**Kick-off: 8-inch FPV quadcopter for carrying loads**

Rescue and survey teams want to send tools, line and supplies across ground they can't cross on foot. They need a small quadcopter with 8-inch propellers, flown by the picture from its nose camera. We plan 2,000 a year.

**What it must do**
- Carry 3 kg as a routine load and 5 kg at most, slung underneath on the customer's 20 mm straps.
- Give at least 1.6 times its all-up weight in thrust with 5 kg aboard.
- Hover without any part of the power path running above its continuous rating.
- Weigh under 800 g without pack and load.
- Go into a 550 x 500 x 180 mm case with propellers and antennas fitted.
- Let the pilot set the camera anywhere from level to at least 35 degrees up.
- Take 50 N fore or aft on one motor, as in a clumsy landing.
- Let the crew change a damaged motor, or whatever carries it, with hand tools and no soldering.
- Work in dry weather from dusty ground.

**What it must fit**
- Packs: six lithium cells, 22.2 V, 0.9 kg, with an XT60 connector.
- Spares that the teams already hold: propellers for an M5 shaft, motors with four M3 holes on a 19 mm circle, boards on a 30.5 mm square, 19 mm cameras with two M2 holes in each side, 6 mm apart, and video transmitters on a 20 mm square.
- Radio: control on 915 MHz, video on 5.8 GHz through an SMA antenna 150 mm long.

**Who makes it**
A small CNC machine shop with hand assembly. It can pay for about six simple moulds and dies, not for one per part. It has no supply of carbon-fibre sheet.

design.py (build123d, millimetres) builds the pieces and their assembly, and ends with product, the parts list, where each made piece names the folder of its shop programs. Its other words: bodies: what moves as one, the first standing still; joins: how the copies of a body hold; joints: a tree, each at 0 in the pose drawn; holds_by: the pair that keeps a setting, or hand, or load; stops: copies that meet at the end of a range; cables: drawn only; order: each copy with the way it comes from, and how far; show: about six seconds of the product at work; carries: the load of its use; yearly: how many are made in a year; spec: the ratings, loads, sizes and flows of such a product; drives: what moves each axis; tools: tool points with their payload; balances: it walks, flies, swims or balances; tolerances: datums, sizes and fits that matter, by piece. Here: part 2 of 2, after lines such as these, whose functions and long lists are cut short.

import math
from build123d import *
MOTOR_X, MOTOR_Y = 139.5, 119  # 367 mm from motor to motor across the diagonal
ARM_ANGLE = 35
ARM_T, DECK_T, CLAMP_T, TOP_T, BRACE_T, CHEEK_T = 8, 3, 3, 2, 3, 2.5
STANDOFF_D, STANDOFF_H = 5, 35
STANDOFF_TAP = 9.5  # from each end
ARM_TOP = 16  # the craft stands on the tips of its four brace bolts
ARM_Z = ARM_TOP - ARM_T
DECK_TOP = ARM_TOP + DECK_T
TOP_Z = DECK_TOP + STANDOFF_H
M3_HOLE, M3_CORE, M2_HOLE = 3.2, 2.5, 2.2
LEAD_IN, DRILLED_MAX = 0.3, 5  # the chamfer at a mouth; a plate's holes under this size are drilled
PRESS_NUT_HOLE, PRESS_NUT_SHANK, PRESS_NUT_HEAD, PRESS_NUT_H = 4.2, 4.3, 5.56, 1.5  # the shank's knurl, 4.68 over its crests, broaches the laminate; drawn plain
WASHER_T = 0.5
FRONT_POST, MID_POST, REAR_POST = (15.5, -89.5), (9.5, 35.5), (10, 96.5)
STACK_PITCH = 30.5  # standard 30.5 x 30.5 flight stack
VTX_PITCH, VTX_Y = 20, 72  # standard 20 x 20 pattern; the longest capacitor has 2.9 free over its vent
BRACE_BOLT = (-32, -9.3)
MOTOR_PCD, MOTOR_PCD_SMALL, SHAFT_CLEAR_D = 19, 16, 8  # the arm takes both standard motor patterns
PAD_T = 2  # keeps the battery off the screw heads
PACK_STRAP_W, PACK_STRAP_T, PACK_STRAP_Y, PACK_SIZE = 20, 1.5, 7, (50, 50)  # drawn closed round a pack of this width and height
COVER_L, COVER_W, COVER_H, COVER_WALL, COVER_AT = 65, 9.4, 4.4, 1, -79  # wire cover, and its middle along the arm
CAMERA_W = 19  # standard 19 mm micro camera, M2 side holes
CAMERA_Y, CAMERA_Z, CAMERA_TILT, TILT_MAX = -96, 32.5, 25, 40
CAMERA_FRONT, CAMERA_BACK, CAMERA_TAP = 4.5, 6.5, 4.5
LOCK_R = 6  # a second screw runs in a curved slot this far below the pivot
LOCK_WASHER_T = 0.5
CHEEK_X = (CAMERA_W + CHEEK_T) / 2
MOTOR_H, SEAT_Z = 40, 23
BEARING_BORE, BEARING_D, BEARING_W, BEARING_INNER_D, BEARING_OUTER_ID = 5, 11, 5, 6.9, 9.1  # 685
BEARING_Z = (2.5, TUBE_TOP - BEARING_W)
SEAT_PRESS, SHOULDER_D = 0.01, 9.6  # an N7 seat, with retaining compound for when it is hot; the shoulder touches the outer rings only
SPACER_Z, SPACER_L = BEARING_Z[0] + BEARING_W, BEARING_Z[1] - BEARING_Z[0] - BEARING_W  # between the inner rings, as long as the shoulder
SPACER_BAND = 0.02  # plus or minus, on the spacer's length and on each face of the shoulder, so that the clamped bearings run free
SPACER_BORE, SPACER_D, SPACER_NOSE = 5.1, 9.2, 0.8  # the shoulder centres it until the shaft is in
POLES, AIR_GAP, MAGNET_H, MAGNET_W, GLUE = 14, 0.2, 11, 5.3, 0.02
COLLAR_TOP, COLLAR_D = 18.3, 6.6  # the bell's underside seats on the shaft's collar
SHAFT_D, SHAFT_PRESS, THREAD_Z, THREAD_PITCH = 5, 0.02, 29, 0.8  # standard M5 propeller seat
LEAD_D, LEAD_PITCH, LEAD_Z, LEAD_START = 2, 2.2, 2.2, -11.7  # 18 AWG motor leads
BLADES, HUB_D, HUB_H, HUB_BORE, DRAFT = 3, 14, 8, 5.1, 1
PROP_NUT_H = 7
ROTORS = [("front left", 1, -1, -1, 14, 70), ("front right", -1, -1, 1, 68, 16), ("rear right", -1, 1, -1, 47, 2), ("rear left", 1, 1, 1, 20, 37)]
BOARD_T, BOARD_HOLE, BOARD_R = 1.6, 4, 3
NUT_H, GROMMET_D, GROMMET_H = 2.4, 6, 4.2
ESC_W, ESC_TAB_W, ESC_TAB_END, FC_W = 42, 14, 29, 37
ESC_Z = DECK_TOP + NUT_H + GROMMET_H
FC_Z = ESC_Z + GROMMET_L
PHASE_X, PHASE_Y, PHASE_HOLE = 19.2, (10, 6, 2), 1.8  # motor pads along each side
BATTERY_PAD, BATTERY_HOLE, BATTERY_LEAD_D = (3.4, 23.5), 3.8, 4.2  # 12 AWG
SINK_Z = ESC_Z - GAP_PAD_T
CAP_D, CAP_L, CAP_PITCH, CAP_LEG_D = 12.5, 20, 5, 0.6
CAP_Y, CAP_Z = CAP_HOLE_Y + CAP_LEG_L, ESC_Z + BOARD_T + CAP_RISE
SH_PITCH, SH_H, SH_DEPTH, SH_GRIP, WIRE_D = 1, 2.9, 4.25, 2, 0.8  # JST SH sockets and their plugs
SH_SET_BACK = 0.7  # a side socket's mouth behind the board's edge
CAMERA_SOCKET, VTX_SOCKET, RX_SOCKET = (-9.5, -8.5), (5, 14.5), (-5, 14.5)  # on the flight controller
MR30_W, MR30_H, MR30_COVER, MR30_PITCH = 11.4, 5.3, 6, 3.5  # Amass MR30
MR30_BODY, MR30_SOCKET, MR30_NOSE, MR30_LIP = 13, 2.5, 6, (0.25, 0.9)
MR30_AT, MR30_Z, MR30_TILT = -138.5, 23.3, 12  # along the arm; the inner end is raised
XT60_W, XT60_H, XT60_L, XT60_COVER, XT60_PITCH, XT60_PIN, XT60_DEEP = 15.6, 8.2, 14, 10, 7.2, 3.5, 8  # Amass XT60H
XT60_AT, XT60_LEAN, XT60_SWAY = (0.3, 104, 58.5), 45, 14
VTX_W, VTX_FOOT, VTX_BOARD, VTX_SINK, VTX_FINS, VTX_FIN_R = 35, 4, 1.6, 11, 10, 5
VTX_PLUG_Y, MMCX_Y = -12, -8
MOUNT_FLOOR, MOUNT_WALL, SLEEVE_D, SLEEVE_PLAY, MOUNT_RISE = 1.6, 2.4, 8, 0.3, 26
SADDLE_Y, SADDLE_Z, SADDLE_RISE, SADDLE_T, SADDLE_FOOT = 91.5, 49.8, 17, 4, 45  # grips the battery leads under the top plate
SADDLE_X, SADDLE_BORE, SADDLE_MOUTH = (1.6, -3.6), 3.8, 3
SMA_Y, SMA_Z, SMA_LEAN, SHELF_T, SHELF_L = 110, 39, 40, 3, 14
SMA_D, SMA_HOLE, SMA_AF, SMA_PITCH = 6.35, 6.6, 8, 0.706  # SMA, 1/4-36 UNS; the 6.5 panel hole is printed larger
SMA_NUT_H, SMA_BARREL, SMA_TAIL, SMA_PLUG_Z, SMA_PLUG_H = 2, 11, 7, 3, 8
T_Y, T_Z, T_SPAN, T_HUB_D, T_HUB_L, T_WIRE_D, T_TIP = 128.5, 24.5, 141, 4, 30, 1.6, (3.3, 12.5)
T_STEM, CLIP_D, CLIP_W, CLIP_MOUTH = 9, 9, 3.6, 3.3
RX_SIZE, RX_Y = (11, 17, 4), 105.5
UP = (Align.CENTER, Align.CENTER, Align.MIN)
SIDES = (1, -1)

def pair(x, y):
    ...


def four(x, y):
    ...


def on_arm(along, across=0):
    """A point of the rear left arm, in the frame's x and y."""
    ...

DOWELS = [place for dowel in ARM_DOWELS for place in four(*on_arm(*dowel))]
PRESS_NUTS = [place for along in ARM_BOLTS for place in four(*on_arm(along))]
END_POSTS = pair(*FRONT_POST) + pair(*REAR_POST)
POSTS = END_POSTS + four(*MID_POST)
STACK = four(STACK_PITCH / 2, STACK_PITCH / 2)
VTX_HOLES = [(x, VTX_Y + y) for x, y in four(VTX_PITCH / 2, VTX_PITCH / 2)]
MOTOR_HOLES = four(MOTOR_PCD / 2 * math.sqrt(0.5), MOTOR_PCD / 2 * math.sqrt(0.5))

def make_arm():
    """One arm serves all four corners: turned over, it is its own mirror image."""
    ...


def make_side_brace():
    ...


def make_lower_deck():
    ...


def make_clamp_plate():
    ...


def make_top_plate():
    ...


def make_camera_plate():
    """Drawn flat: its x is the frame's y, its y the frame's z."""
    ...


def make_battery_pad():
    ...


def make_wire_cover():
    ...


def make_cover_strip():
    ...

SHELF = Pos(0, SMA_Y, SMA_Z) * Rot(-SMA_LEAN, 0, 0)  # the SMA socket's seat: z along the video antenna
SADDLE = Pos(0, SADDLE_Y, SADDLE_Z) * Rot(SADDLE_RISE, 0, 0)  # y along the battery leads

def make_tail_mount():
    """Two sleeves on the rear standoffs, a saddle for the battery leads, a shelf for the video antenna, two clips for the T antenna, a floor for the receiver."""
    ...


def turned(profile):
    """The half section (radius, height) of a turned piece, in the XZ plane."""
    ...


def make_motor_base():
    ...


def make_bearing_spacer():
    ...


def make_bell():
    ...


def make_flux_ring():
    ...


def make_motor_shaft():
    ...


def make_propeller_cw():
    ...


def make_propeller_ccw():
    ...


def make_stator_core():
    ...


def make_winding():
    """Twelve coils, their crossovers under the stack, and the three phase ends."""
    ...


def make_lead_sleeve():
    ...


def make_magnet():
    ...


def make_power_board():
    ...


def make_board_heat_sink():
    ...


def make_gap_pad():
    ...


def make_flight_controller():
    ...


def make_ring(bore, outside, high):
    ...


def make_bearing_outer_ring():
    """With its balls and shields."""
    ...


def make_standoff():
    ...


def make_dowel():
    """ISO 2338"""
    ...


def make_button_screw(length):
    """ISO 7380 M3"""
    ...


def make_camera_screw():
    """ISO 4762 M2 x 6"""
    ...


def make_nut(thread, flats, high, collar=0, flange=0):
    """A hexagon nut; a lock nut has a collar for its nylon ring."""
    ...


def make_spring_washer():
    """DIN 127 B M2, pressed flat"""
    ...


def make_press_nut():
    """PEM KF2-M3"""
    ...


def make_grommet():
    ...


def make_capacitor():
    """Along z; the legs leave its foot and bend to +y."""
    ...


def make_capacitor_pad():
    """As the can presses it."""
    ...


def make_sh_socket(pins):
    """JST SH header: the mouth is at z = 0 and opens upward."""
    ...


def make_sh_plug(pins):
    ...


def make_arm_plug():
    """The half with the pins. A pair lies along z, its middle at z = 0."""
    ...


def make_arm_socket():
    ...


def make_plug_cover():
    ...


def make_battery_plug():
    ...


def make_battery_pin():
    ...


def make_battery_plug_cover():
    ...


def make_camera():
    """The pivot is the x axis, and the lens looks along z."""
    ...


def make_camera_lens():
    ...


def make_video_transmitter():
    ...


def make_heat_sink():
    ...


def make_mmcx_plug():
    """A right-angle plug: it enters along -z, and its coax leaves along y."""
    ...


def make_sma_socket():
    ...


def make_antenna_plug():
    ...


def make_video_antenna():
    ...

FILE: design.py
def make_t_antenna():
    """Along z; the stem points along -y."""
    hub, wire, tip, end = T_HUB_D / 2, T_WIRE_D / 2, T_TIP[0] / 2, T_SPAN / 2
    half = [(hub, T_HUB_L / 2 + 0.1), (hub + 0.7, T_HUB_L / 2 + 0.1), (hub + 0.7, T_HUB_L / 2 + 1.5), (tip, T_HUB_L / 2 + 2.5), (tip, T_HUB_L / 2 + 5), (wire, T_HUB_L / 2 + 5.5),
            (wire, end - T_TIP[1]), (tip, end - T_TIP[1] + 0.5), (tip, end - 1), (tip - 0.7, end), (0, end)]
    with BuildPart() as antenna:
        revolve(turned([(r, -z) for r, z in reversed(half)] + half), Axis.Z)
        Cylinder(hub - 0.3, T_STEM, align=UP, rotation=(90, 0, 0))
    return antenna.part


def make_pack_strap():
    """Round top plate, pad and pack; the plate's underside is at z = 0."""
    wide, high = PACK_SIZE[0], TOP_T + PAD_T + PACK_SIZE[1]
    with BuildPart() as strap:
        with BuildSketch(Plane.XZ):
            with Locations((0, high / 2)):
                RectangleRounded(wide + 2 * PACK_STRAP_T, high + 2 * PACK_STRAP_T, 3 + PACK_STRAP_T)
                RectangleRounded(wide, high, 3, mode=Mode.SUBTRACT)
        extrude(amount=PACK_STRAP_W / 2, both=True)
    return strap.part


def make_receiver():
    with BuildPart() as receiver:
        Box(*RX_SIZE, align=UP)
        fillet(receiver.edges().filter_by(Axis.Y), 1.2)  # in its shrink sleeve
    return receiver.part


# ================================================================ places
FLIP = Rot(180, 0, 0)
ARMS = [Pos(side * MOTOR_X, end * MOTOR_Y, ARM_TOP) * Rot(0, 0, end * (90 - side * (90 - ARM_ANGLE))) for _, side, end, *_ in ROTORS]
AXES = [Pos(side * MOTOR_X, end * MOTOR_Y, ARM_TOP) for _, side, end, *_ in ROTORS]
BELLS = [axis * Rot(0, 0, rotor[5]) for axis, rotor in zip(AXES, ROTORS)]
PROPS = [axis * Pos(0, 0, SEAT_Z) * Rot(0, 0, rotor[4]) for axis, rotor in zip(AXES, ROTORS)]
PLUGS = [arm * Pos(MR30_AT, 0, MR30_Z - ARM_TOP) * Rot(0, 90 + MR30_TILT, 0) * Rot(0, 0, 90) for arm in ARMS]  # z points to the motor
CAMERA = Pos(0, CAMERA_Y, CAMERA_Z) * Rot(90 - CAMERA_TILT, 0, 0)
CAMERA_SCREWS = [CAMERA * Pos(side * (CAMERA_W / 2 + CHEEK_T), y, 0) * Rot(0, side * 90, 0) for y in (0, -LOCK_R) for side in SIDES]
XT60 = Pos(*XT60_AT) * Rot(-XT60_LEAN, 0, 0) * Rot(0, XT60_SWAY, 0)
VTX = Pos(0, VTX_Y, DECK_TOP)
MMCX = VTX * Pos(-VTX_W / 2, MMCX_Y, VTX_FOOT + VTX_BOARD + 1) * Rot(0, -90, 0)
ESC_PORT = Pos(0, SH_SET_BACK - ESC_W / 2, ESC_Z + BOARD_T + SH_H / 2) * Rot(90, 0, 0)
FC_PORT = Pos(0, SH_SET_BACK - FC_W / 2, FC_Z + BOARD_T + SH_H / 2) * Rot(90, 0, 0)
CAMERA_PORT, VTX_PORT, RX_PORT = (Pos(x, y, FC_Z + BOARD_T + SH_DEPTH) for x, y in (CAMERA_SOCKET, VTX_SOCKET, RX_SOCKET))
CAMERA_END = CAMERA * Pos(4, CAMERA_W / 2, -0.5) * Rot(-90, 0, 0)
VTX_END = VTX * Pos(VTX_W / 2, VTX_PLUG_Y, VTX_FOOT + VTX_BOARD + 0.5) * Rot(0, 90, 0) * Rot(0, 0, 90)


def make_unit_plug(pins):
    """The grip of a plug that sits in a bought unit's socket."""
    with BuildPart() as plug:
        Box(pins * SH_PITCH + 4, SH_H - 0.2, SH_GRIP, align=UP)
    return plug.part


if __name__ == "__main__":
    arm, brace, cheek, standoff, dowel, cover, strip = make_arm(), make_side_brace(), make_camera_plate(), make_standoff(), make_dowel(), make_wire_cover(), make_cover_strip()
    base, bell, ring, shaft, magnet = make_motor_base(), make_bell(), make_flux_ring(), make_motor_shaft(), make_magnet()
    core, winding, sleeve, clockwise, anticlockwise = make_stator_core(), make_winding(), make_lead_sleeve(), make_propeller_cw(), make_propeller_ccw()
    outer_ring, inner_ring, spacer = make_bearing_outer_ring(), make_ring(BEARING_BORE, BEARING_INNER_D, BEARING_W), make_bearing_spacer()
    screw = {length: make_button_screw(length) for length in (6, 8, 12, 16, 20, 30)}
    nut, lock_nut, prop_nut = make_nut(3, 5.5, NUT_H), make_nut(3, 5.5, NUT_H, 1.6), make_nut(5, 8, PROP_NUT_H - 2, 2, 11.8)
    washer, spring_washer, press_nut, grommet, camera_screw = make_ring(M3_HOLE, 7, WASHER_T), make_spring_washer(), make_press_nut(), make_grommet(), make_camera_screw()
    arm_plug, arm_socket, plug_cover, battery_pin = make_arm_plug(), make_arm_socket(), make_plug_cover(), make_battery_pin()
    sockets, plugs = ({pins: make(pins) for pins in (3, 4, 6, 8)} for make in (make_sh_socket, make_sh_plug))
    under = lambda places, z: [Pos(x, y, z) * FLIP for x, y in places]
    over = lambda places, z: [Pos(x, y, z) for x, y in places]

    assembly = Compound(children=[
        Pos(0, 0, ARM_TOP) * make_lower_deck(),  # Lower deck-1
        Pos(0, 0, ARM_Z - CLAMP_T) * make_clamp_plate(),  # Clamp plate-1
        Pos(0, 0, TOP_Z) * make_top_plate(),  # Top plate-1
        Pos(0, 0, TOP_Z + TOP_T) * make_battery_pad(),  # Battery pad-1
        Pos(0, PACK_STRAP_Y, TOP_Z) * make_pack_strap(),  # Pack strap-1
        *[place * (Pos(0, 0, -ARM_T) if rotor[1] == rotor[2] else FLIP) * arm for place, rotor in zip(ARMS, ROTORS)],  # Arm
        *[Pos(0, 0, ARM_Z - BRACE_T) * Rot(0, 0, turn) * brace for turn in (0, 180)],  # Side brace
        *[Plane.YZ.offset(side * CHEEK_X - CHEEK_T / 2).location * cheek for side in SIDES],  # Camera plate
        *[place * standoff for place in over(POSTS, DECK_TOP)],  # Standoff
        *[place * dowel for place in over(DOWELS, ARM_Z - CLAMP_T)],  # Arm dowel
        *[place * press_nut for place in over(PRESS_NUTS, DECK_TOP)],  # Press nut
        *[place * screw[16] for place in under(PRESS_NUTS, ARM_Z - CLAMP_T)],  # Arm bolt
        *[place * screw[20] for place in under(four(*MID_POST), ARM_Z - CLAMP_T)],  # Root bolt
        *[place * screw[8] for place in under(END_POSTS, ARM_TOP)],  # Deck screw
        *[place * screw[8] for place in over(POSTS, TOP_Z + TOP_T)],  # Top screw
        *[place * screw[16] for place in over(four(*on_arm(*BRACE_BOLT)), ARM_TOP)],  # Brace bolt
        *[place * lock_nut for place in under(four(*on_arm(*BRACE_BOLT)), ARM_Z - BRACE_T)],  # Brace nut
        *[place * Pos(COVER_AT, 0, 0) * strip for place in ARMS],  # Cover strip
        *[place * Pos(COVER_AT, 0, 0) * cover for place in ARMS],  # Wire cover
        *[place * base for place in ARMS],  # Motor base
        *[place * hole * washer for place in ARMS for hole in under(MOTOR_HOLES, -ARM_T)],  # Motor washer
        *[place * hole * screw[12] for place in ARMS for hole in under(MOTOR_HOLES, -ARM_T - WASHER_T)],  # Motor screw
        *[place * core for place in ARMS],  # Stator core
        *[place * winding for place in ARMS],  # Stator winding
        *[place * sleeve for place in ARMS],  # Lead sleeve
        *[place * Pos(0, 0, z) * outer_ring for place in AXES for z in BEARING_Z],  # Bearing outer ring
        *[place * Pos(0, 0, z) * inner_ring for place in AXES for z in BEARING_Z],  # Bearing inner ring
        *[place * shaft for place in BELLS],  # Motor shaft
        *[place * bell for place in BELLS],  # Rotor bell
        *[place * ring for place in BELLS],  # Flux ring
        *[place * Rot(0, 0, k * 360 / POLES) * magnet for place in BELLS for k in range(POLES)],  # Magnet
        *[place * Pos(0, 0, SPACER_Z) * spacer for place in BELLS],  # Bearing spacer
        *[place * Pos(0, 0, BEARING_Z[0]) * FLIP * washer for place in BELLS],  # Shaft washer
        *[place * Pos(0, 0, BEARING_Z[0] - WASHER_T) * FLIP * screw[6] for place in BELLS],  # Shaft screw
        *[place * clockwise for place, rotor in zip(PROPS, ROTORS) if rotor[3] < 0],  # Propeller CW
        *[place * anticlockwise for place, rotor in zip(PROPS, ROTORS) if rotor[3] > 0],  # Propeller CCW
        *[place * Pos(0, 0, HUB_H) * prop_nut for place in PROPS],  # Propeller nut
        *[place * arm_plug for place in PLUGS],  # Arm plug
        *[place * arm_socket for place in PLUGS],  # Arm socket
        *[place * turn * plug_cover for place in PLUGS for turn in (Rot(0, 0, 0), FLIP)],  # Plug cover
        *[place * screw[30] for place in under(STACK, ARM_TOP)],  # Stack screw
        *[place * nut for place in over(STACK, DECK_TOP)],  # Stack nut
        *[place * grommet for z in (ESC_Z, FC_Z) for place in over(STACK, z - GROMMET_H)],  # Grommet
        *[place * lock_nut for place in over(STACK, FC_Z + BOARD_T + GROMMET_H)],  # Stack lock nut
        Pos(0, 0, ESC_Z) * make_power_board(),  # Power board-1
        Pos(0, 0, SINK_Z) * make_gap_pad(),  # Thermal pad-1
        Pos(0, 0, SINK_Z) * make_board_heat_sink(),  # Board heat sink-1
        Pos(0, 0, FC_Z) * make_flight_controller(),  # Flight controller-1
        Pos(0, CAP_Y, CAP_Z) * Rot(-90, 0, 0) * make_capacitor(),  # Capacitor-1
        Pos(0, CAP_Y + CAP_L / 2, DECK_TOP) * make_capacitor_pad(),  # Capacitor pad-1
        *[place * sockets[8] for place in (ESC_PORT, FC_PORT)],  # Stack socket
        *[place * plugs[8] for place in (ESC_PORT, FC_PORT)],  # Stack plug
        VTX_PORT * sockets[6],  # Transmitter socket-1
        VTX_PORT * plugs[6],  # Transmitter lead plug-1
        RX_PORT * sockets[4],  # Radio socket-1
        RX_PORT * plugs[4],  # Radio plug-1
        CAMERA_PORT * sockets[3],  # Video socket-1
        CAMERA_PORT * plugs[3],  # Video plug-1
        XT60 * make_battery_plug(),  # Battery plug-1
        XT60 * make_battery_plug_cover(),  # Battery plug cover-1
        *[XT60 * place * battery_pin for place in over(pair(XT60_PITCH / 2, 0), 0)],  # Battery pin
        CAMERA * make_camera(),  # Camera-1
        CAMERA * make_camera_lens(),  # Camera lens-1
        CAMERA_END * make_unit_plug(3),  # Camera plug-1
        *[place * spring_washer for place in CAMERA_SCREWS],  # Camera spring washer
        *[place * Pos(0, 0, LOCK_WASHER_T) * camera_screw for place in CAMERA_SCREWS],  # Camera screw
        VTX * make_video_transmitter(),  # Video transmitter-1
        VTX * make_heat_sink(),  # Transmitter heat sink-1
        VTX_END * make_unit_plug(6),  # Transmitter plug-1
        MMCX * make_mmcx_plug(),  # Pigtail plug-1
        *[place * screw[8] for place in under(VTX_HOLES, ARM_TOP)],  # Transmitter screw
        make_tail_mount(),  # Tail mount-1
        SHELF * make_sma_socket(),  # SMA socket-1
        SHELF * make_nut(SMA_D, SMA_AF, SMA_NUT_H),  # SMA nut-1
        SHELF * make_antenna_plug(),  # Antenna plug-1
        SHELF * make_video_antenna(),  # Video antenna-1
        Pos(0, T_Y, T_Z) * Rot(0, 90, 0) * make_t_antenna(),  # T antenna-1
        Pos(0, RX_Y, DECK_TOP + MOUNT_FLOOR) * make_receiver(),  # Receiver-1
    ])


# ================================================================ wiring
SHEATHS = {"black": "#1c1c1c", "red": "#c8322d", "white": "#e8e8e8", "yellow": "#e6c229", "green": "#2f8f46", "brown": "#a8744a"}


def station(place, point, way, body="frame"):
    """A point of a cable and its direction there, given in the coordinates of a place."""
    at = (place * Pos(*point)).position
    ahead = (place * Pos(Vector(point) + Vector(way).normalized())).position - at
    return [body, [round(v, 2) for v in at], [round(v, 3) for v in ahead]]


def free(point, way):
    return station(Location(), point, way)


def cable(d, colour, stations):
    return {"d": d, "finish": f"{SHEATHS[colour]} plastic", "through": stations}


def loom(colours, start, bends, end, end_body="frame"):
    """Wires side by side from one plug's back to another's; a bend is (point, direction, the way the row lies)."""
    wires = []
    for k, colour in enumerate(colours):
        off = (k - (len(colours) - 1) / 2) * SH_PITCH
        between = [free(Vector(point) + Vector(row).normalized() * off, way) for point, way, row in bends]
        wires.append(cable(WIRE_D, colour, [station(start, (off, 0, SH_GRIP), (0, 0, 1)), *between, station(end, (off, 0, SH_GRIP), (0, 0, -1), end_body)]))
    return wires


def motor_leads(arm, plug):
    """From the winding, under the wire cover, to the arm socket."""
    inward, mouth = (-1, 0, 0), MR30_BODY / 2 + MR30_COVER
    return [cable(LEAD_D, "black", [*[station(arm, (x, k * LEAD_PITCH, LEAD_Z), inward) for x in (LEAD_START, COVER_AT + COVER_L / 2 + 1, COVER_AT - COVER_L / 2 - 1)],
                                    station(plug, (k * (LEAD_PITCH + 0.7), 0, mouth), (0, 0, -1)), station(plug, (k * (LEAD_PITCH + 0.7), 0, MR30_BODY / 2), (0, 0, -1))]) for k in (-1, 0, 1)]


def phase_leads(side, end):
    """From the arm plug, inside the stack screw and between the boards, over the transistors to the pads at the power board's edge."""
    wires, top = [], ESC_Z + BOARD_T
    for k, pad_y in enumerate(PHASE_Y):
        x, off = 10.5 - k * LEAD_PITCH, (k - 1) * (LEAD_PITCH + 0.2)
        way = [station(PLUGS[3], (off, 0, -MR30_BODY / 2), (0, 0, -1)), station(PLUGS[3], (off, 0, -MR30_BODY / 2 - MR30_COVER), (0, 0, -1)),
               free((x, 14.5 - k, top + 3.6), (0, -1, 0)), free((PHASE_X, pad_y, top + LEAD_D / 2), (1, 0, -1))]
        wires.append(cable(LEAD_D, "black", [[body, *[[side * v[0], end * v[1], v[2]] for v in (at, ahead)]] for body, at, ahead in way]))
    return wires


def battery_lead(side, groove, colour):
    (x, y), run, axis = BATTERY_PAD, TOP_Z - 5, (0, 0, 1)
    return cable(BATTERY_LEAD_D, colour, [free((side * x, y, ESC_Z + BOARD_T), axis), free((side * x, y, run - 15), axis), free((side * 2.6, y + 15, run), (0, 1, 0)),
                                          free((groove, 82, run), (0, 1, 0)), *[station(SADDLE, (groove, end * SADDLE_T / 2, 0), (0, 1, 0)) for end in (-1, 1)],
                                          station(XT60, (side * 3, 0, 0), axis), station(XT60, (side * XT60_PITCH / 2, 0, XT60_COVER - 4), axis)])


RX_END = Pos(0, RX_Y - RX_SIZE[1] / 2 + SH_GRIP, DECK_TOP + MOUNT_FLOOR + RX_SIZE[2] / 2) * Rot(90, 0, 0)
ROW = (1, 0, 0)

# Rails
#   battery, 22.2 V (25.2 full), six lithium cells: XT60 plug, two 12 AWG leads, 1000 uF on their pads, shunt, 26 V suppressor, whole planes of 3 oz copper,
#   four bridges of 60 A, each half bridge with four 10 uF ceramics and its gate resistors
#                        battery   winding   rms in each motor lead and MR30 pole   rms in each switch
#     hover with 3 kg     46 A      23 A       19 A                                   13 A
#     hover with 5 kg     80 A      33 A       27 A                                   19 A
#     rated torque       110 A      41 A       33 A                                   24 A
#     peak torque        180 A      59 A       48 A                                   34 A
#     the XT60 bears 60 A without end and each MR30 30 A; a hover with 5 kg overloads the XT60 by a third for the four minutes that a pack lasts
#     there is no fuse, as an open one would drop the craft. Each motor processor reads the battery's current and voltage and its own temperature: it holds its
#     winding to 60 A and the battery to 180 A for 3 s, 110 A for 30 s and 80 A after that, and turns down above 120 C. The flight controller warns the pilot
#     the power board loses about 12 W with 3 kg and 25 W with 5 kg; its heat sink and leads shed them. The pack is not part of the craft
#   10 V 0.2 A and 3.3 V 0.2 A, step-downs on the power board that bear 60 V: gate drivers and motor processors
#   battery by the stack harness to the flight controller: 9 V 2 A (video transmitter, 1 A), 5 V 2 A (camera, receiver), 3.3 V 0.3 A (processor, sensors, display chip)
# Loads
#   each motor: its bridge, three 18 AWG leads, MR30 plug pair, three leads under the wire cover; sensed by back-EMF, braked by its bridge
#   stack harness, 8 pins: ground, battery, current, telemetry and the four throttle signals
#   camera, 3 pins: 5 V, ground, video. Receiver, 4 pins: 5 V, ground, serial pair; coax to the T antenna
#   video transmitter, 6 pins: 9 V and ground twice each, video, data; pigtail to the SMA socket
#   stop: the radio's arming switch or its failsafe shuts all bridges; pulling the XT60 plug isolates
CABLES = [
    *[wire for arm, plug in zip(ARMS, PLUGS) for wire in motor_leads(arm, plug)],
    *[wire for _, side, end, *_ in ROTORS for wire in phase_leads(side, end)],
    *[battery_lead(*lead) for lead in zip(SIDES, SADDLE_X, ("red", "black"))],
    *loom(["black", "red", "white", "white", "white", "white", "yellow", "green"], ESC_PORT, [((0, -28, (ESC_Z + FC_Z) / 2 + BOARD_T + SH_H / 2), (0, 0, 1), ROW)], FC_PORT),
    *loom(["yellow", "black", "red"], CAMERA_PORT, [((-8, -14, 49), (0.3, -1, 0), ROW), ((-1, -36, 48), (0.1, -1, -0.1), ROW), ((1, -58, 41), (0, -1, 0), ROW), ((4, -84, 48.5), (0, -1, 0), ROW)], CAMERA_END, "camera"),
    *loom(["red", "red", "black", "black", "yellow", "white"], VTX_PORT, [((8.5, 20, 49.5), (0.6, 0.8, 0), (0.8, -0.6, 0)), ((16, 34, 43), (0.3, 0.8, -0.5), (1, -0.3, 0)), ((24.5, 56, 30), (0.2, 0.5, -0.8), (0.3, 0.8, 0.55))], VTX_END),
    *loom(["red", "black", "yellow", "white"], RX_PORT, [((-8.5, 20, 49.5), (-0.6, 0.8, 0), (0.8, 0.6, 0)), ((-15, 36, 44), (0, 1, -0.4), ROW), ((1.5, 86, 39.5), (0.2, 1, -0.1), ROW), ((1.5, 92.5, 28), (-0.1, 0, -1), ROW)], RX_END),
    cable(1.8, "brown", [station(SHELF, (0, 0, -SHELF_T - SMA_TAIL), (0, 0, -1)), free((-2.8, 96, 27.3), (-0.3, -1, 0)), free((-9, 91, 26.5), (-1, 0, 0)),
                         free((-16, 91, 26.2), (-1, 0, 0)), free((-20, 85.5, 25.8), (0, -1, 0)), station(MMCX, (0, 6.8, 2.6), (0, -1, 0))]),
    cable(1.1, "black", [free((0, T_Y - T_STEM, T_Z), (0, -1, 0)), station(RX_END, (0, 0, SH_GRIP - RX_SIZE[1]), (0, 0, 1))]),
]


# ================================================================ product
def copies(name, first, last=None):
    return [f"{name}-{k}" for k in range(first, (last or first) + 1)]


def share(name, each, k):
    """The copies of a piece that belong to motor k."""
    return copies(name, (k - 1) * each + 1, k * each)


def made(folder, material, finish, **more):
    return {"folder": folder, "material": material, "finish": finish, **more}


def bought(name, material, finish, grams, **more):
    return {"bought": name, "material": material, "finish": finish, "grams": grams, **more}


def thread(d, pitch, start, end, male=False):
    return {"male": male, "d": d, "pitch": pitch, "from": list(start), "to": list(end)}


def put(names, way, travel):
    return {"put": names if isinstance(names, list) else [names], "from": list(way), "travel": travel}


def axis_of(place, sign=1):
    return [round(sign * v, 4) for v in place.z_axis.direction]


def black_screw(size):
    return {"bought": size, "finish": "blackened steel"}


ABOVE, BELOW, AHEAD, BEHIND = (0, 0, 1), (0, 0, -1), (0, -1, 0), (0, 1, 0)
MOTORS = range(1, len(ROTORS) + 1)
PROPELLERS = dict(zip(MOTORS, ["Propeller CW-1", "Propeller CCW-1", "Propeller CW-2", "Propeller CCW-2"]))
CARBON = ("phenolic laminate", "#262626 plastic")
STATOR = "wound stator 2810, 12 teeth, 1300 KV, 25 V, 60 A peak, 260 C enamel, for a brushless outrunner motor"
MR30 = "Amass MR30 three-pole plug pair with covers, 30 A"
XT60H = "Amass XT60H male battery plug with cover, 60 A"
CAMERA_UNIT = "low-light FPV camera, 19 mm, 1200 TVL, 5 V 0.6 W, with brass M2 inserts and lead"
VTX_UNIT = "video transmitter 5.8 GHz, 9 V 9 W, 2500 mW output, with heat sink, lead and MMCX pigtail"
ANTENNA = "5.8 GHz circular antenna, 150 mm, SMA plug"
SHOULDER_R, NOSE_R = (SHOULDER_D + BEARING_D) / 4, (SPACER_BORE + COLLAR_D) / 4 + LEAD_IN / 2  # where the bearings' rings bear on shoulder and spacer
FC_SOCKETS = ["Stack socket-2", "Transmitter socket-1", "Radio socket-1", "Video socket-1"]
THREAD_LOCKED = [*zip(copies("Shaft screw", 1, 4), copies("Motor shaft", 1, 4)), *[(screw, f"Motor base-{k}") for k in MOTORS for screw in share("Motor screw", 4, k)],
                 *zip(copies("Arm bolt", 1, 8), copies("Press nut", 1, 8)), *zip(copies("Deck screw", 1, 4) + copies("Root bolt", 1, 4), copies("Standoff", 1, 8)),
                 *zip(copies("Top screw", 1, 8), copies("Standoff", 1, 8)), *zip(copies("Stack nut", 1, 4), copies("Stack screw", 1, 4)),
                 *[(screw, "Video transmitter-1") for screw in copies("Transmitter screw", 1, 4)]]


def motor_steps(k):
    lower, upper = ([f"Bearing outer ring-{n}", f"Bearing inner ring-{n}"] for n in (2 * k - 1, 2 * k))
    return [
        {"group": f"rotor {k}", "steps": [{"put": [f"Rotor bell-{k}"]}, put(f"Motor shaft-{k}", BELOW, 26), put(f"Flux ring-{k}", BELOW, 20), put(share("Magnet", POLES, k), BELOW, 18)]},
        {"group": f"motor {k}", "steps": [{"put": [f"Motor base-{k}"]}, put(lower, BELOW, 12), put(f"Bearing spacer-{k}", ABOVE, 12), put(upper, ABOVE, 10),
                                          put([f"Stator core-{k}", f"Stator winding-{k}", f"Lead sleeve-{k}"], ABOVE, 20), put(f"@rotor {k}", ABOVE, 25), put(f"Shaft washer-{k}", BELOW, 6), put(f"Shaft screw-{k}", BELOW, 12)]},
        put(f"Cover strip-{k}", ABOVE, 10), put(f"@motor {k}", ABOVE, 30), put(share("Motor washer", 4, k), BELOW, 5), put(share("Motor screw", 4, k), BELOW, 15), put(f"Wire cover-{k}", ABOVE, 10)]


def plug_steps(k):
    out, back = axis_of(PLUGS[k - 1]), axis_of(PLUGS[k - 1], -1)
    return [{"group": f"arm plug {k}", "steps": [{"put": [f"Arm plug-{k}"]}, put(f"Plug cover-{2 * k}", back, 10), put(f"Arm socket-{k}", out, 10), put(f"Plug cover-{2 * k - 1}", out, 10)]},
            put(f"@arm plug {k}", ABOVE, 40)]


product = {
    "name": "8-inch heavy-payload FPV quadcopter",
    "yearly": 2000,
    "balances": True,  # it flies
    "pieces": {
        "Lower deck": made("lower_deck", *CARBON),
        "Clamp plate": made("clamp_plate", *CARBON),
        "Top plate": made("top_plate", *CARBON),
        "Arm": made("arm", *CARBON),
        "Side brace": made("side_brace", *CARBON),
        "Camera plate": made("camera_plate", *CARBON),
        "Battery pad": made("battery_pad", "rubber", "#303030 rubber"),
        "Wire cover": made("wire_cover", "PVC", "black plastic", flexible=True),
        "Cover strip": made("cover_strip", "PVC", "black plastic"),
        "Tail mount": made("tail_mount", "PA12", "black plastic"),
        "Motor base": made("motor_base", "aluminium 7075-T6", "black anodised"),
        "Rotor bell": made("bell", "aluminium 7075-T6", "black anodised"),
        "Flux ring": made("flux_ring", "mild steel S235", "blackened steel"),
        "Motor shaft": made("motor_shaft", "stainless steel 420", "stainless steel"),
        "Bearing spacer": made("bearing_spacer", "aluminium 7075-T6", "aluminium"),
        "Propeller CW": made("propeller_cw", "PA6-GF30", "#2a2a2c plastic"),
        "Propeller CCW": made("propeller_ccw", "PA6-GF30", "#2a2a2c plastic"),
        "Power board": made("power_board", "FR4", "black plastic"),
        "Board heat sink": made("board_heat_sink", "aluminium 6063-T6", "black anodised"),
        "Flight controller": made("flight_controller", "FR4", "black plastic"),
        "Stator core": bought(STATOR, "electrical steel", "dark green paint", 20),
        "Stator winding": bought(STATOR, "copper", "copper", 12),
        "Lead sleeve": bought(STATOR, "polyolefin", "black rubber", 0.1),
        "Magnet": bought("arc magnet N52H, 11 x 5.3 x 1.7", "neodymium", "nickel", 0.72),
        "Bearing outer ring": {"bought": "BEARING 685"},
        "Bearing inner ring": {"bought": "BEARING 685"},
        "Shaft washer": {"bought": "ISO7089 M3"},
        "Shaft screw": black_screw("ISO7380 M3x6"),
        "Motor washer": black_screw("ISO7089 M3"),  # keeps the screw's tip 1 mm from the winding
        "Motor screw": black_screw("ISO7380 M3x12"),
        "Propeller nut": bought("flanged nylon-insert lock nut M5, DIN 6926", "steel", "zinc steel", 2.2, threads=[thread(5, THREAD_PITCH, (0, 0, 0), (0, 0, PROP_NUT_H))]),
        "Standoff": bought("round standoff M3 x 35, 5 across, tapped at both ends", "aluminium", "black anodised", 1.6,
                           threads=[thread(3, 0.5, (0, 0, z), (0, 0, abs(z - STANDOFF_TAP))) for z in (0, STANDOFF_H)]),
        "Arm dowel": {"bought": "ISO2338 2x14"},
        "Press nut": bought("broaching nut for laminate, PEM KF2-M3", "steel", "zinc steel", 0.3, threads=[thread(3, 0.5, (0, 0, -PRESS_NUT_H), (0, 0, PRESS_NUT_H))]),
        "Arm bolt": black_screw("ISO7380 M3x16"),
        "Root bolt": black_screw("ISO7380 M3x20"),
        "Deck screw": black_screw("ISO7380 M3x8"),
        "Top screw": black_screw("ISO7380 M3x8"),
        "Brace bolt": black_screw("ISO7380 M3x16"),
        "Brace nut": black_screw("ISO10511 M3"),
        "Stack screw": black_screw("ISO7380 M3x30"),
        "Stack nut": black_screw("ISO4032 M3"),
        "Stack lock nut": black_screw("ISO10511 M3"),
        "Transmitter screw": black_screw("ISO7380 M3x8"),
        "Camera screw": black_screw("ISO4762 M2x6"),
        "Camera spring washer": bought("spring lock washer DIN 127 B M2", "spring steel", "blackened steel", 0.04),
        "Grommet": bought("damping grommet M3 for a 4 mm hole, 10 long", "silicone", "#56606c rubber", 0.2),
        "Capacitor": bought("low-ESR electrolytic capacitor 1000 uF 35 V, 12.5 x 20", "aluminium", "black plastic", 4),
        "Capacitor pad": bought("double-sided foam tape, 8 x 14 x 4", "foam", "black rubber", 0.05),
        "Thermal pad": bought("soft thermal gap pad 6 W/mK, insulating, adhesive on both faces", "silicone", "#56606c rubber", 4),
        "Stack socket": bought("JST SH 8-pin socket and plug", "nylon", "white plastic", 0.2),
        "Stack plug": bought("JST SH 8-pin socket and plug", "nylon", "white plastic", 0.1),
        "Transmitter socket": bought("JST SH 6-pin socket and plug", "nylon", "white plastic", 0.15),
        "Transmitter lead plug": bought("JST SH 6-pin socket and plug", "nylon", "white plastic", 0.1),
        "Radio socket": bought("JST SH 4-pin socket and plug", "nylon", "white plastic", 0.1),
        "Radio plug": bought("JST SH 4-pin socket and plug", "nylon", "white plastic", 0.1),
        "Video socket": bought("JST SH 3-pin socket and plug", "nylon", "white plastic", 0.1),
        "Video plug": bought("JST SH 3-pin socket and plug", "nylon", "white plastic", 0.1),
        "Arm plug": bought(MR30, "nylon and brass", "#f2b02c plastic", 1.3),
        "Arm socket": bought(MR30, "nylon and brass", "#f2b02c plastic", 1.3),
        "Plug cover": bought(MR30, "nylon", "#55575c plastic", 0.2),
        "Battery plug": bought(XT60H, "nylon", "#f8b445 plastic", 1.3),
        "Battery plug cover": bought(XT60H, "nylon", "#55575c plastic", 0.5),
        "Battery pin": bought(XT60H, "brass", "gold", 1.2),
        "Camera": bought(CAMERA_UNIT, "ABS", "black plastic", 8, threads=[thread(2, 0.4, (side * CAMERA_W / 2, y, 0), (side * (CAMERA_W / 2 - CAMERA_TAP), y, 0)) for side in SIDES for y in (0, -LOCK_R)]),
        "Camera lens": bought(CAMERA_UNIT, "glass", "#1c1830 plastic", 0.5),
        "Camera plug": bought(CAMERA_UNIT, "nylon", "white plastic", 0.1),
        "Video transmitter": bought(VTX_UNIT, "FR4", "black plastic", 7, threads=[thread(3, 0.5, (x, y - VTX_Y, 0), (x, y - VTX_Y, VTX_FOOT + VTX_BOARD)) for x, y in VTX_HOLES]),
        "Transmitter heat sink": bought(VTX_UNIT, "aluminium", "black anodised", 20),
        "Transmitter plug": bought(VTX_UNIT, "nylon", "white plastic", 0.1),
        "Pigtail plug": bought(VTX_UNIT, "brass", "gold", 0.7),
        "SMA socket": bought("SMA bulkhead socket", "brass", "gold", 3, threads=[thread(SMA_D, SMA_PITCH, (0, 0, -SHELF_T), (0, 0, SMA_BARREL - SHELF_T), True)]),
        "SMA nut": bought("SMA panel nut 1/4-36", "brass", "gold", 0.4, threads=[thread(SMA_D, SMA_PITCH, (0, 0, 0), (0, 0, SMA_NUT_H))]),
        "Antenna plug": bought(ANTENNA, "brass", "gold", 2.4, threads=[thread(SMA_D, SMA_PITCH, (0, 0, SMA_PLUG_Z), (0, 0, SMA_BARREL - SHELF_T))]),
        "Video antenna": bought(ANTENNA, "coaxial cable and ABS", "black plastic", 9),
        "T antenna": bought("915 MHz T antenna with coaxial lead", "wire in TPU", "black plastic", 3),
        "Pack strap": bought("hook-and-loop battery strap, 20 x 300", "nylon", "black plastic", 10),
        "Receiver": bought("915 MHz control receiver module, 5 V 0.3 W, in shrink sleeve", "FR4", "black plastic", 1.2),
    },
    "bodies": {
        "frame": ["Lower deck-1"],
        **{f"{rotor[0]} rotor": [f"Rotor bell-{k}", f"Motor shaft-{k}", f"Flux ring-{k}", *share("Magnet", POLES, k), *share("Bearing inner ring", 2, k), f"Bearing spacer-{k}",
                                 f"Shaft washer-{k}", f"Shaft screw-{k}", PROPELLERS[k], f"Propeller nut-{k}"] for k, rotor in zip(MOTORS, ROTORS)},
        "camera": ["Camera-1", "Camera lens-1", "Camera plug-1", *copies("Camera screw", 1, 4), *copies("Camera spring washer", 1, 4)],
    },

    "joins": [
        *[[nut, "Lower deck-1", "press"] for nut in copies("Press nut", 1, 8)],
        *[[pin, "Clamp plate-1", "press"] for pin in copies("Arm dowel", 1, 8)],
        *[["Tail mount-1", post, "press"] for post in copies("Standoff", 3, 4)],
        *[[f"Wire cover-{k}", f"Cover strip-{k}", "snap"] for k in MOTORS],
        *[["Thermal pad-1", part, "glue"] for part in ("Power board-1", "Board heat sink-1")],
        *[join for k in MOTORS for join in (
            [f"Stator core-{k}", f"Motor base-{k}", "glue"], [f"Rotor bell-{k}", f"Motor shaft-{k}", "press"], [f"Flux ring-{k}", f"Rotor bell-{k}", "press"],
            *[[ring, f"Motor base-{k}", "press"] for ring in share("Bearing outer ring", 2, k)],
            *[[magnet, f"Flux ring-{k}", "glue"] for magnet in share("Magnet", POLES, k)])],
        *[[part, "Power board-1", "solder"] for part in ("Capacitor-1", "Stack socket-1")],
        *[[part, "Flight controller-1", "solder"] for part in FC_SOCKETS],
        ["T antenna-1", "Tail mount-1", "snap"],
        *[[*taped, "glue"] for taped in [("Battery pad-1", "Top plate-1"), ("Pack strap-1", "Top plate-1"), ("Receiver-1", "Tail mount-1"), ("Capacitor pad-1", "Lower deck-1"), ("Capacitor-1", "Capacitor pad-1"),
                                         *zip(copies("Cover strip", 1, 4), copies("Arm", 1, 4))]],
        *[[*locked, "glue"] for locked in THREAD_LOCKED],
    ],
    "joints": [
        *[{"name": name, "type": "hinge", "on": "frame", "moves": f"{name} rotor", "at": [side * MOTOR_X, end * MOTOR_Y, ARM_TOP], "axis": [0, 0, hand]} for name, side, end, hand, *_ in ROTORS],
        {"name": "camera tilt", "type": "hinge", "on": "frame", "moves": "camera", "at": [0, CAMERA_Y, CAMERA_Z], "axis": [-1, 0, 0], "range": [-CAMERA_TILT, TILT_MAX - CAMERA_TILT],
         "holds_by": ["Camera-1", "Camera plate-1"]},
    ],
    "stops": [{"joint": "camera tilt", "at": at, "between": ["Camera screw-3", "Camera plate-1"]} for at in (-CAMERA_TILT, TILT_MAX - CAMERA_TILT)],
    # 7.3 mN m/A. The propeller takes about 0.24 N m for 1.68 kgf at 14,000 rpm (a hover with battery and 5 kg), 0.30 N m for 2.1 kgf at 15,500 rpm,
    # and 0.43 N m, the bridge's 60 A, for 3.0 kgf at 18,700 rpm. As with all such motors, the rating holds for a minute in the propeller's own wash.
    # Stator and magnets are bonded with a compound that bears 180 C. The propeller's lock nut, drawn to 1.4 kN, holds it by friction against three times that torque on either hand.
    "drives": [{"joint": rotor[0], "by": [f"Stator winding-{k}", f"Flux ring-{k}"], "rated": 0.3, "peak": 0.43, "speed": 18700 * 6} for k, rotor in zip(MOTORS, ROTORS)],
    "tools": [{"on": "Clamp plate-1", "at": [0, 0, ARM_Z - CLAMP_T], "payload_kg": 5}],
    "carries": [{"on": ["Clamp plate-1"], "newtons": 49}, {"on": ["Battery pad-1"], "newtons": 9}],  # payload and battery
    "tolerances": {
        "Motor base": {"features": [{"at": [0, SHOULDER_R, z], "place": SPACER_BAND} for z in (SPACER_Z, SPACER_Z + SPACER_L)]},
        "Bearing spacer": {"features": [{"at": [0, NOSE_R, SPACER_L], "place": SPACER_BAND}]},
    },
    "cables": CABLES,
    "order": [
        {"put": ["Clamp plate-1"]},
        put(copies("Arm dowel", 1, 8), ABOVE, 6),
        *[put(f"Arm-{k}", ABOVE, 12) for k in MOTORS],
        {"group": "deck", "steps": [{"put": ["Lower deck-1"]}, put(copies("Press nut", 1, 8), ABOVE, 6), put(copies("Stack screw", 1, 4), BELOW, 35), put(copies("Stack nut", 1, 4), ABOVE, 30)]},
        put("@deck", ABOVE, 10),
        put(copies("Arm bolt", 1, 8), BELOW, 18),
        put(copies("Standoff", 1, 8), ABOVE, 40),
        put(copies("Root bolt", 1, 4), BELOW, 24),
        put(copies("Deck screw", 1, 4), BELOW, 20),
        put(copies("Side brace", 1, 2), BELOW, 10),
        put(copies("Brace bolt", 1, 4), ABOVE, 18),
        put(copies("Brace nut", 1, 4), BELOW, 8),
        *[step for k in MOTORS for step in motor_steps(k)],
        {"group": "power board", "steps": [{"put": ["Power board-1"]}, put("Stack socket-1", ABOVE, 6), put("Stack plug-1", AHEAD, 6), put("Capacitor-1", ABOVE, 12),
                                           put(copies("Grommet", 1, 4), ABOVE, 12), put("Thermal pad-1", BELOW, 8), put("Board heat sink-1", BELOW, 8)]},
        put("Capacitor pad-1", ABOVE, 40),
        put("@power board", ABOVE, 45),
        *[step for k in MOTORS for step in plug_steps(k)],
        {"group": "flight controller", "steps": [{"put": ["Flight controller-1"]}, put(FC_SOCKETS, ABOVE, 6), put(copies("Grommet", 5, 8), ABOVE, 12)]},
        put("@flight controller", ABOVE, 30),
        put(copies("Stack lock nut", 1, 4), ABOVE, 15),
        put("Stack plug-2", AHEAD, 6),
        {"group": "transmitter", "steps": [{"put": ["Video transmitter-1"]}, put("Transmitter heat sink-1", ABOVE, 5), put("Transmitter plug-1", (1, 0, 0), 5), put("Pigtail plug-1", (-1, 0, 0), 6)]},
        put("@transmitter", ABOVE, 40),
        put(copies("Transmitter screw", 1, 4), BELOW, 20),
        {"group": "tail", "steps": [{"put": ["Tail mount-1"]}, put("SMA socket-1", axis_of(SHELF, -1), 12), put("SMA nut-1", axis_of(SHELF), 12), put("Receiver-1", AHEAD, 25), put("T antenna-1", BEHIND, 20)]},
        put("@tail", ABOVE, 40),
        {"group": "video antenna", "steps": [{"put": ["Antenna plug-1"]}, put("Video antenna-1", axis_of(SHELF), 5)]},
        put("@video antenna", axis_of(SHELF), 20),
        {"group": "camera cage", "steps": [{"put": ["Camera-1"]}, put("Camera lens-1", axis_of(CAMERA), 5), put("Camera plug-1", axis_of(CAMERA_END), 5),
                                           put("Camera plate-1", (1, 0, 0), 5), put("Camera plate-2", (-1, 0, 0), 5),
                                           *[put([f"{name}-{k}", f"{name}-{k + 2}"], (side, 0, 0), 10) for name in ("Camera spring washer", "Camera screw") for k, side in enumerate(SIDES, 1)]]},
        put("@camera cage", ABOVE, 45),
        put(["Transmitter lead plug-1", "Radio plug-1", "Video plug-1"], ABOVE, 8),
        {"group": "battery plug", "steps": [{"put": ["Battery plug-1"]}, put(copies("Battery pin", 1, 2), axis_of(XT60), 20), put("Battery plug cover-1", axis_of(XT60, -1), 12)]},
        {"group": "top", "steps": [{"put": ["Top plate-1"]}, put("Pack strap-1", BEHIND, 110)]},
        put("@top", ABOVE, 10),
        put(copies("Top screw", 1, 8), ABOVE, 12),
        put("Battery pad-1", ABOVE, 6),
        put("@battery plug", axis_of(XT60), 30),
        put(list(PROPELLERS.values()), ABOVE, 22),
        put(copies("Propeller nut", 1, 4), ABOVE, 12),
    ],
    "show": [
        {"move": {"camera tilt": -CAMERA_TILT}, "seconds": 0.8},
        {"move": {"camera tilt": TILT_MAX - CAMERA_TILT}, "seconds": 0.8},
        {"move": {"camera tilt": 0, **{rotor[0]: 360 for rotor in ROTORS}}, "seconds": 1.4},
        {"move": {rotor[0]: 2880 for rotor in ROTORS}, "seconds": 3, "steady": True},
    ],
    "spec": {"grams": 790, "volts": 22.2, "mates": [["Motor shaft-1", "M5"], ["Motor base-1", f"PCD {MOTOR_PCD}"], ["Lower deck-1", f"holes {STACK_PITCH}"]]},
}
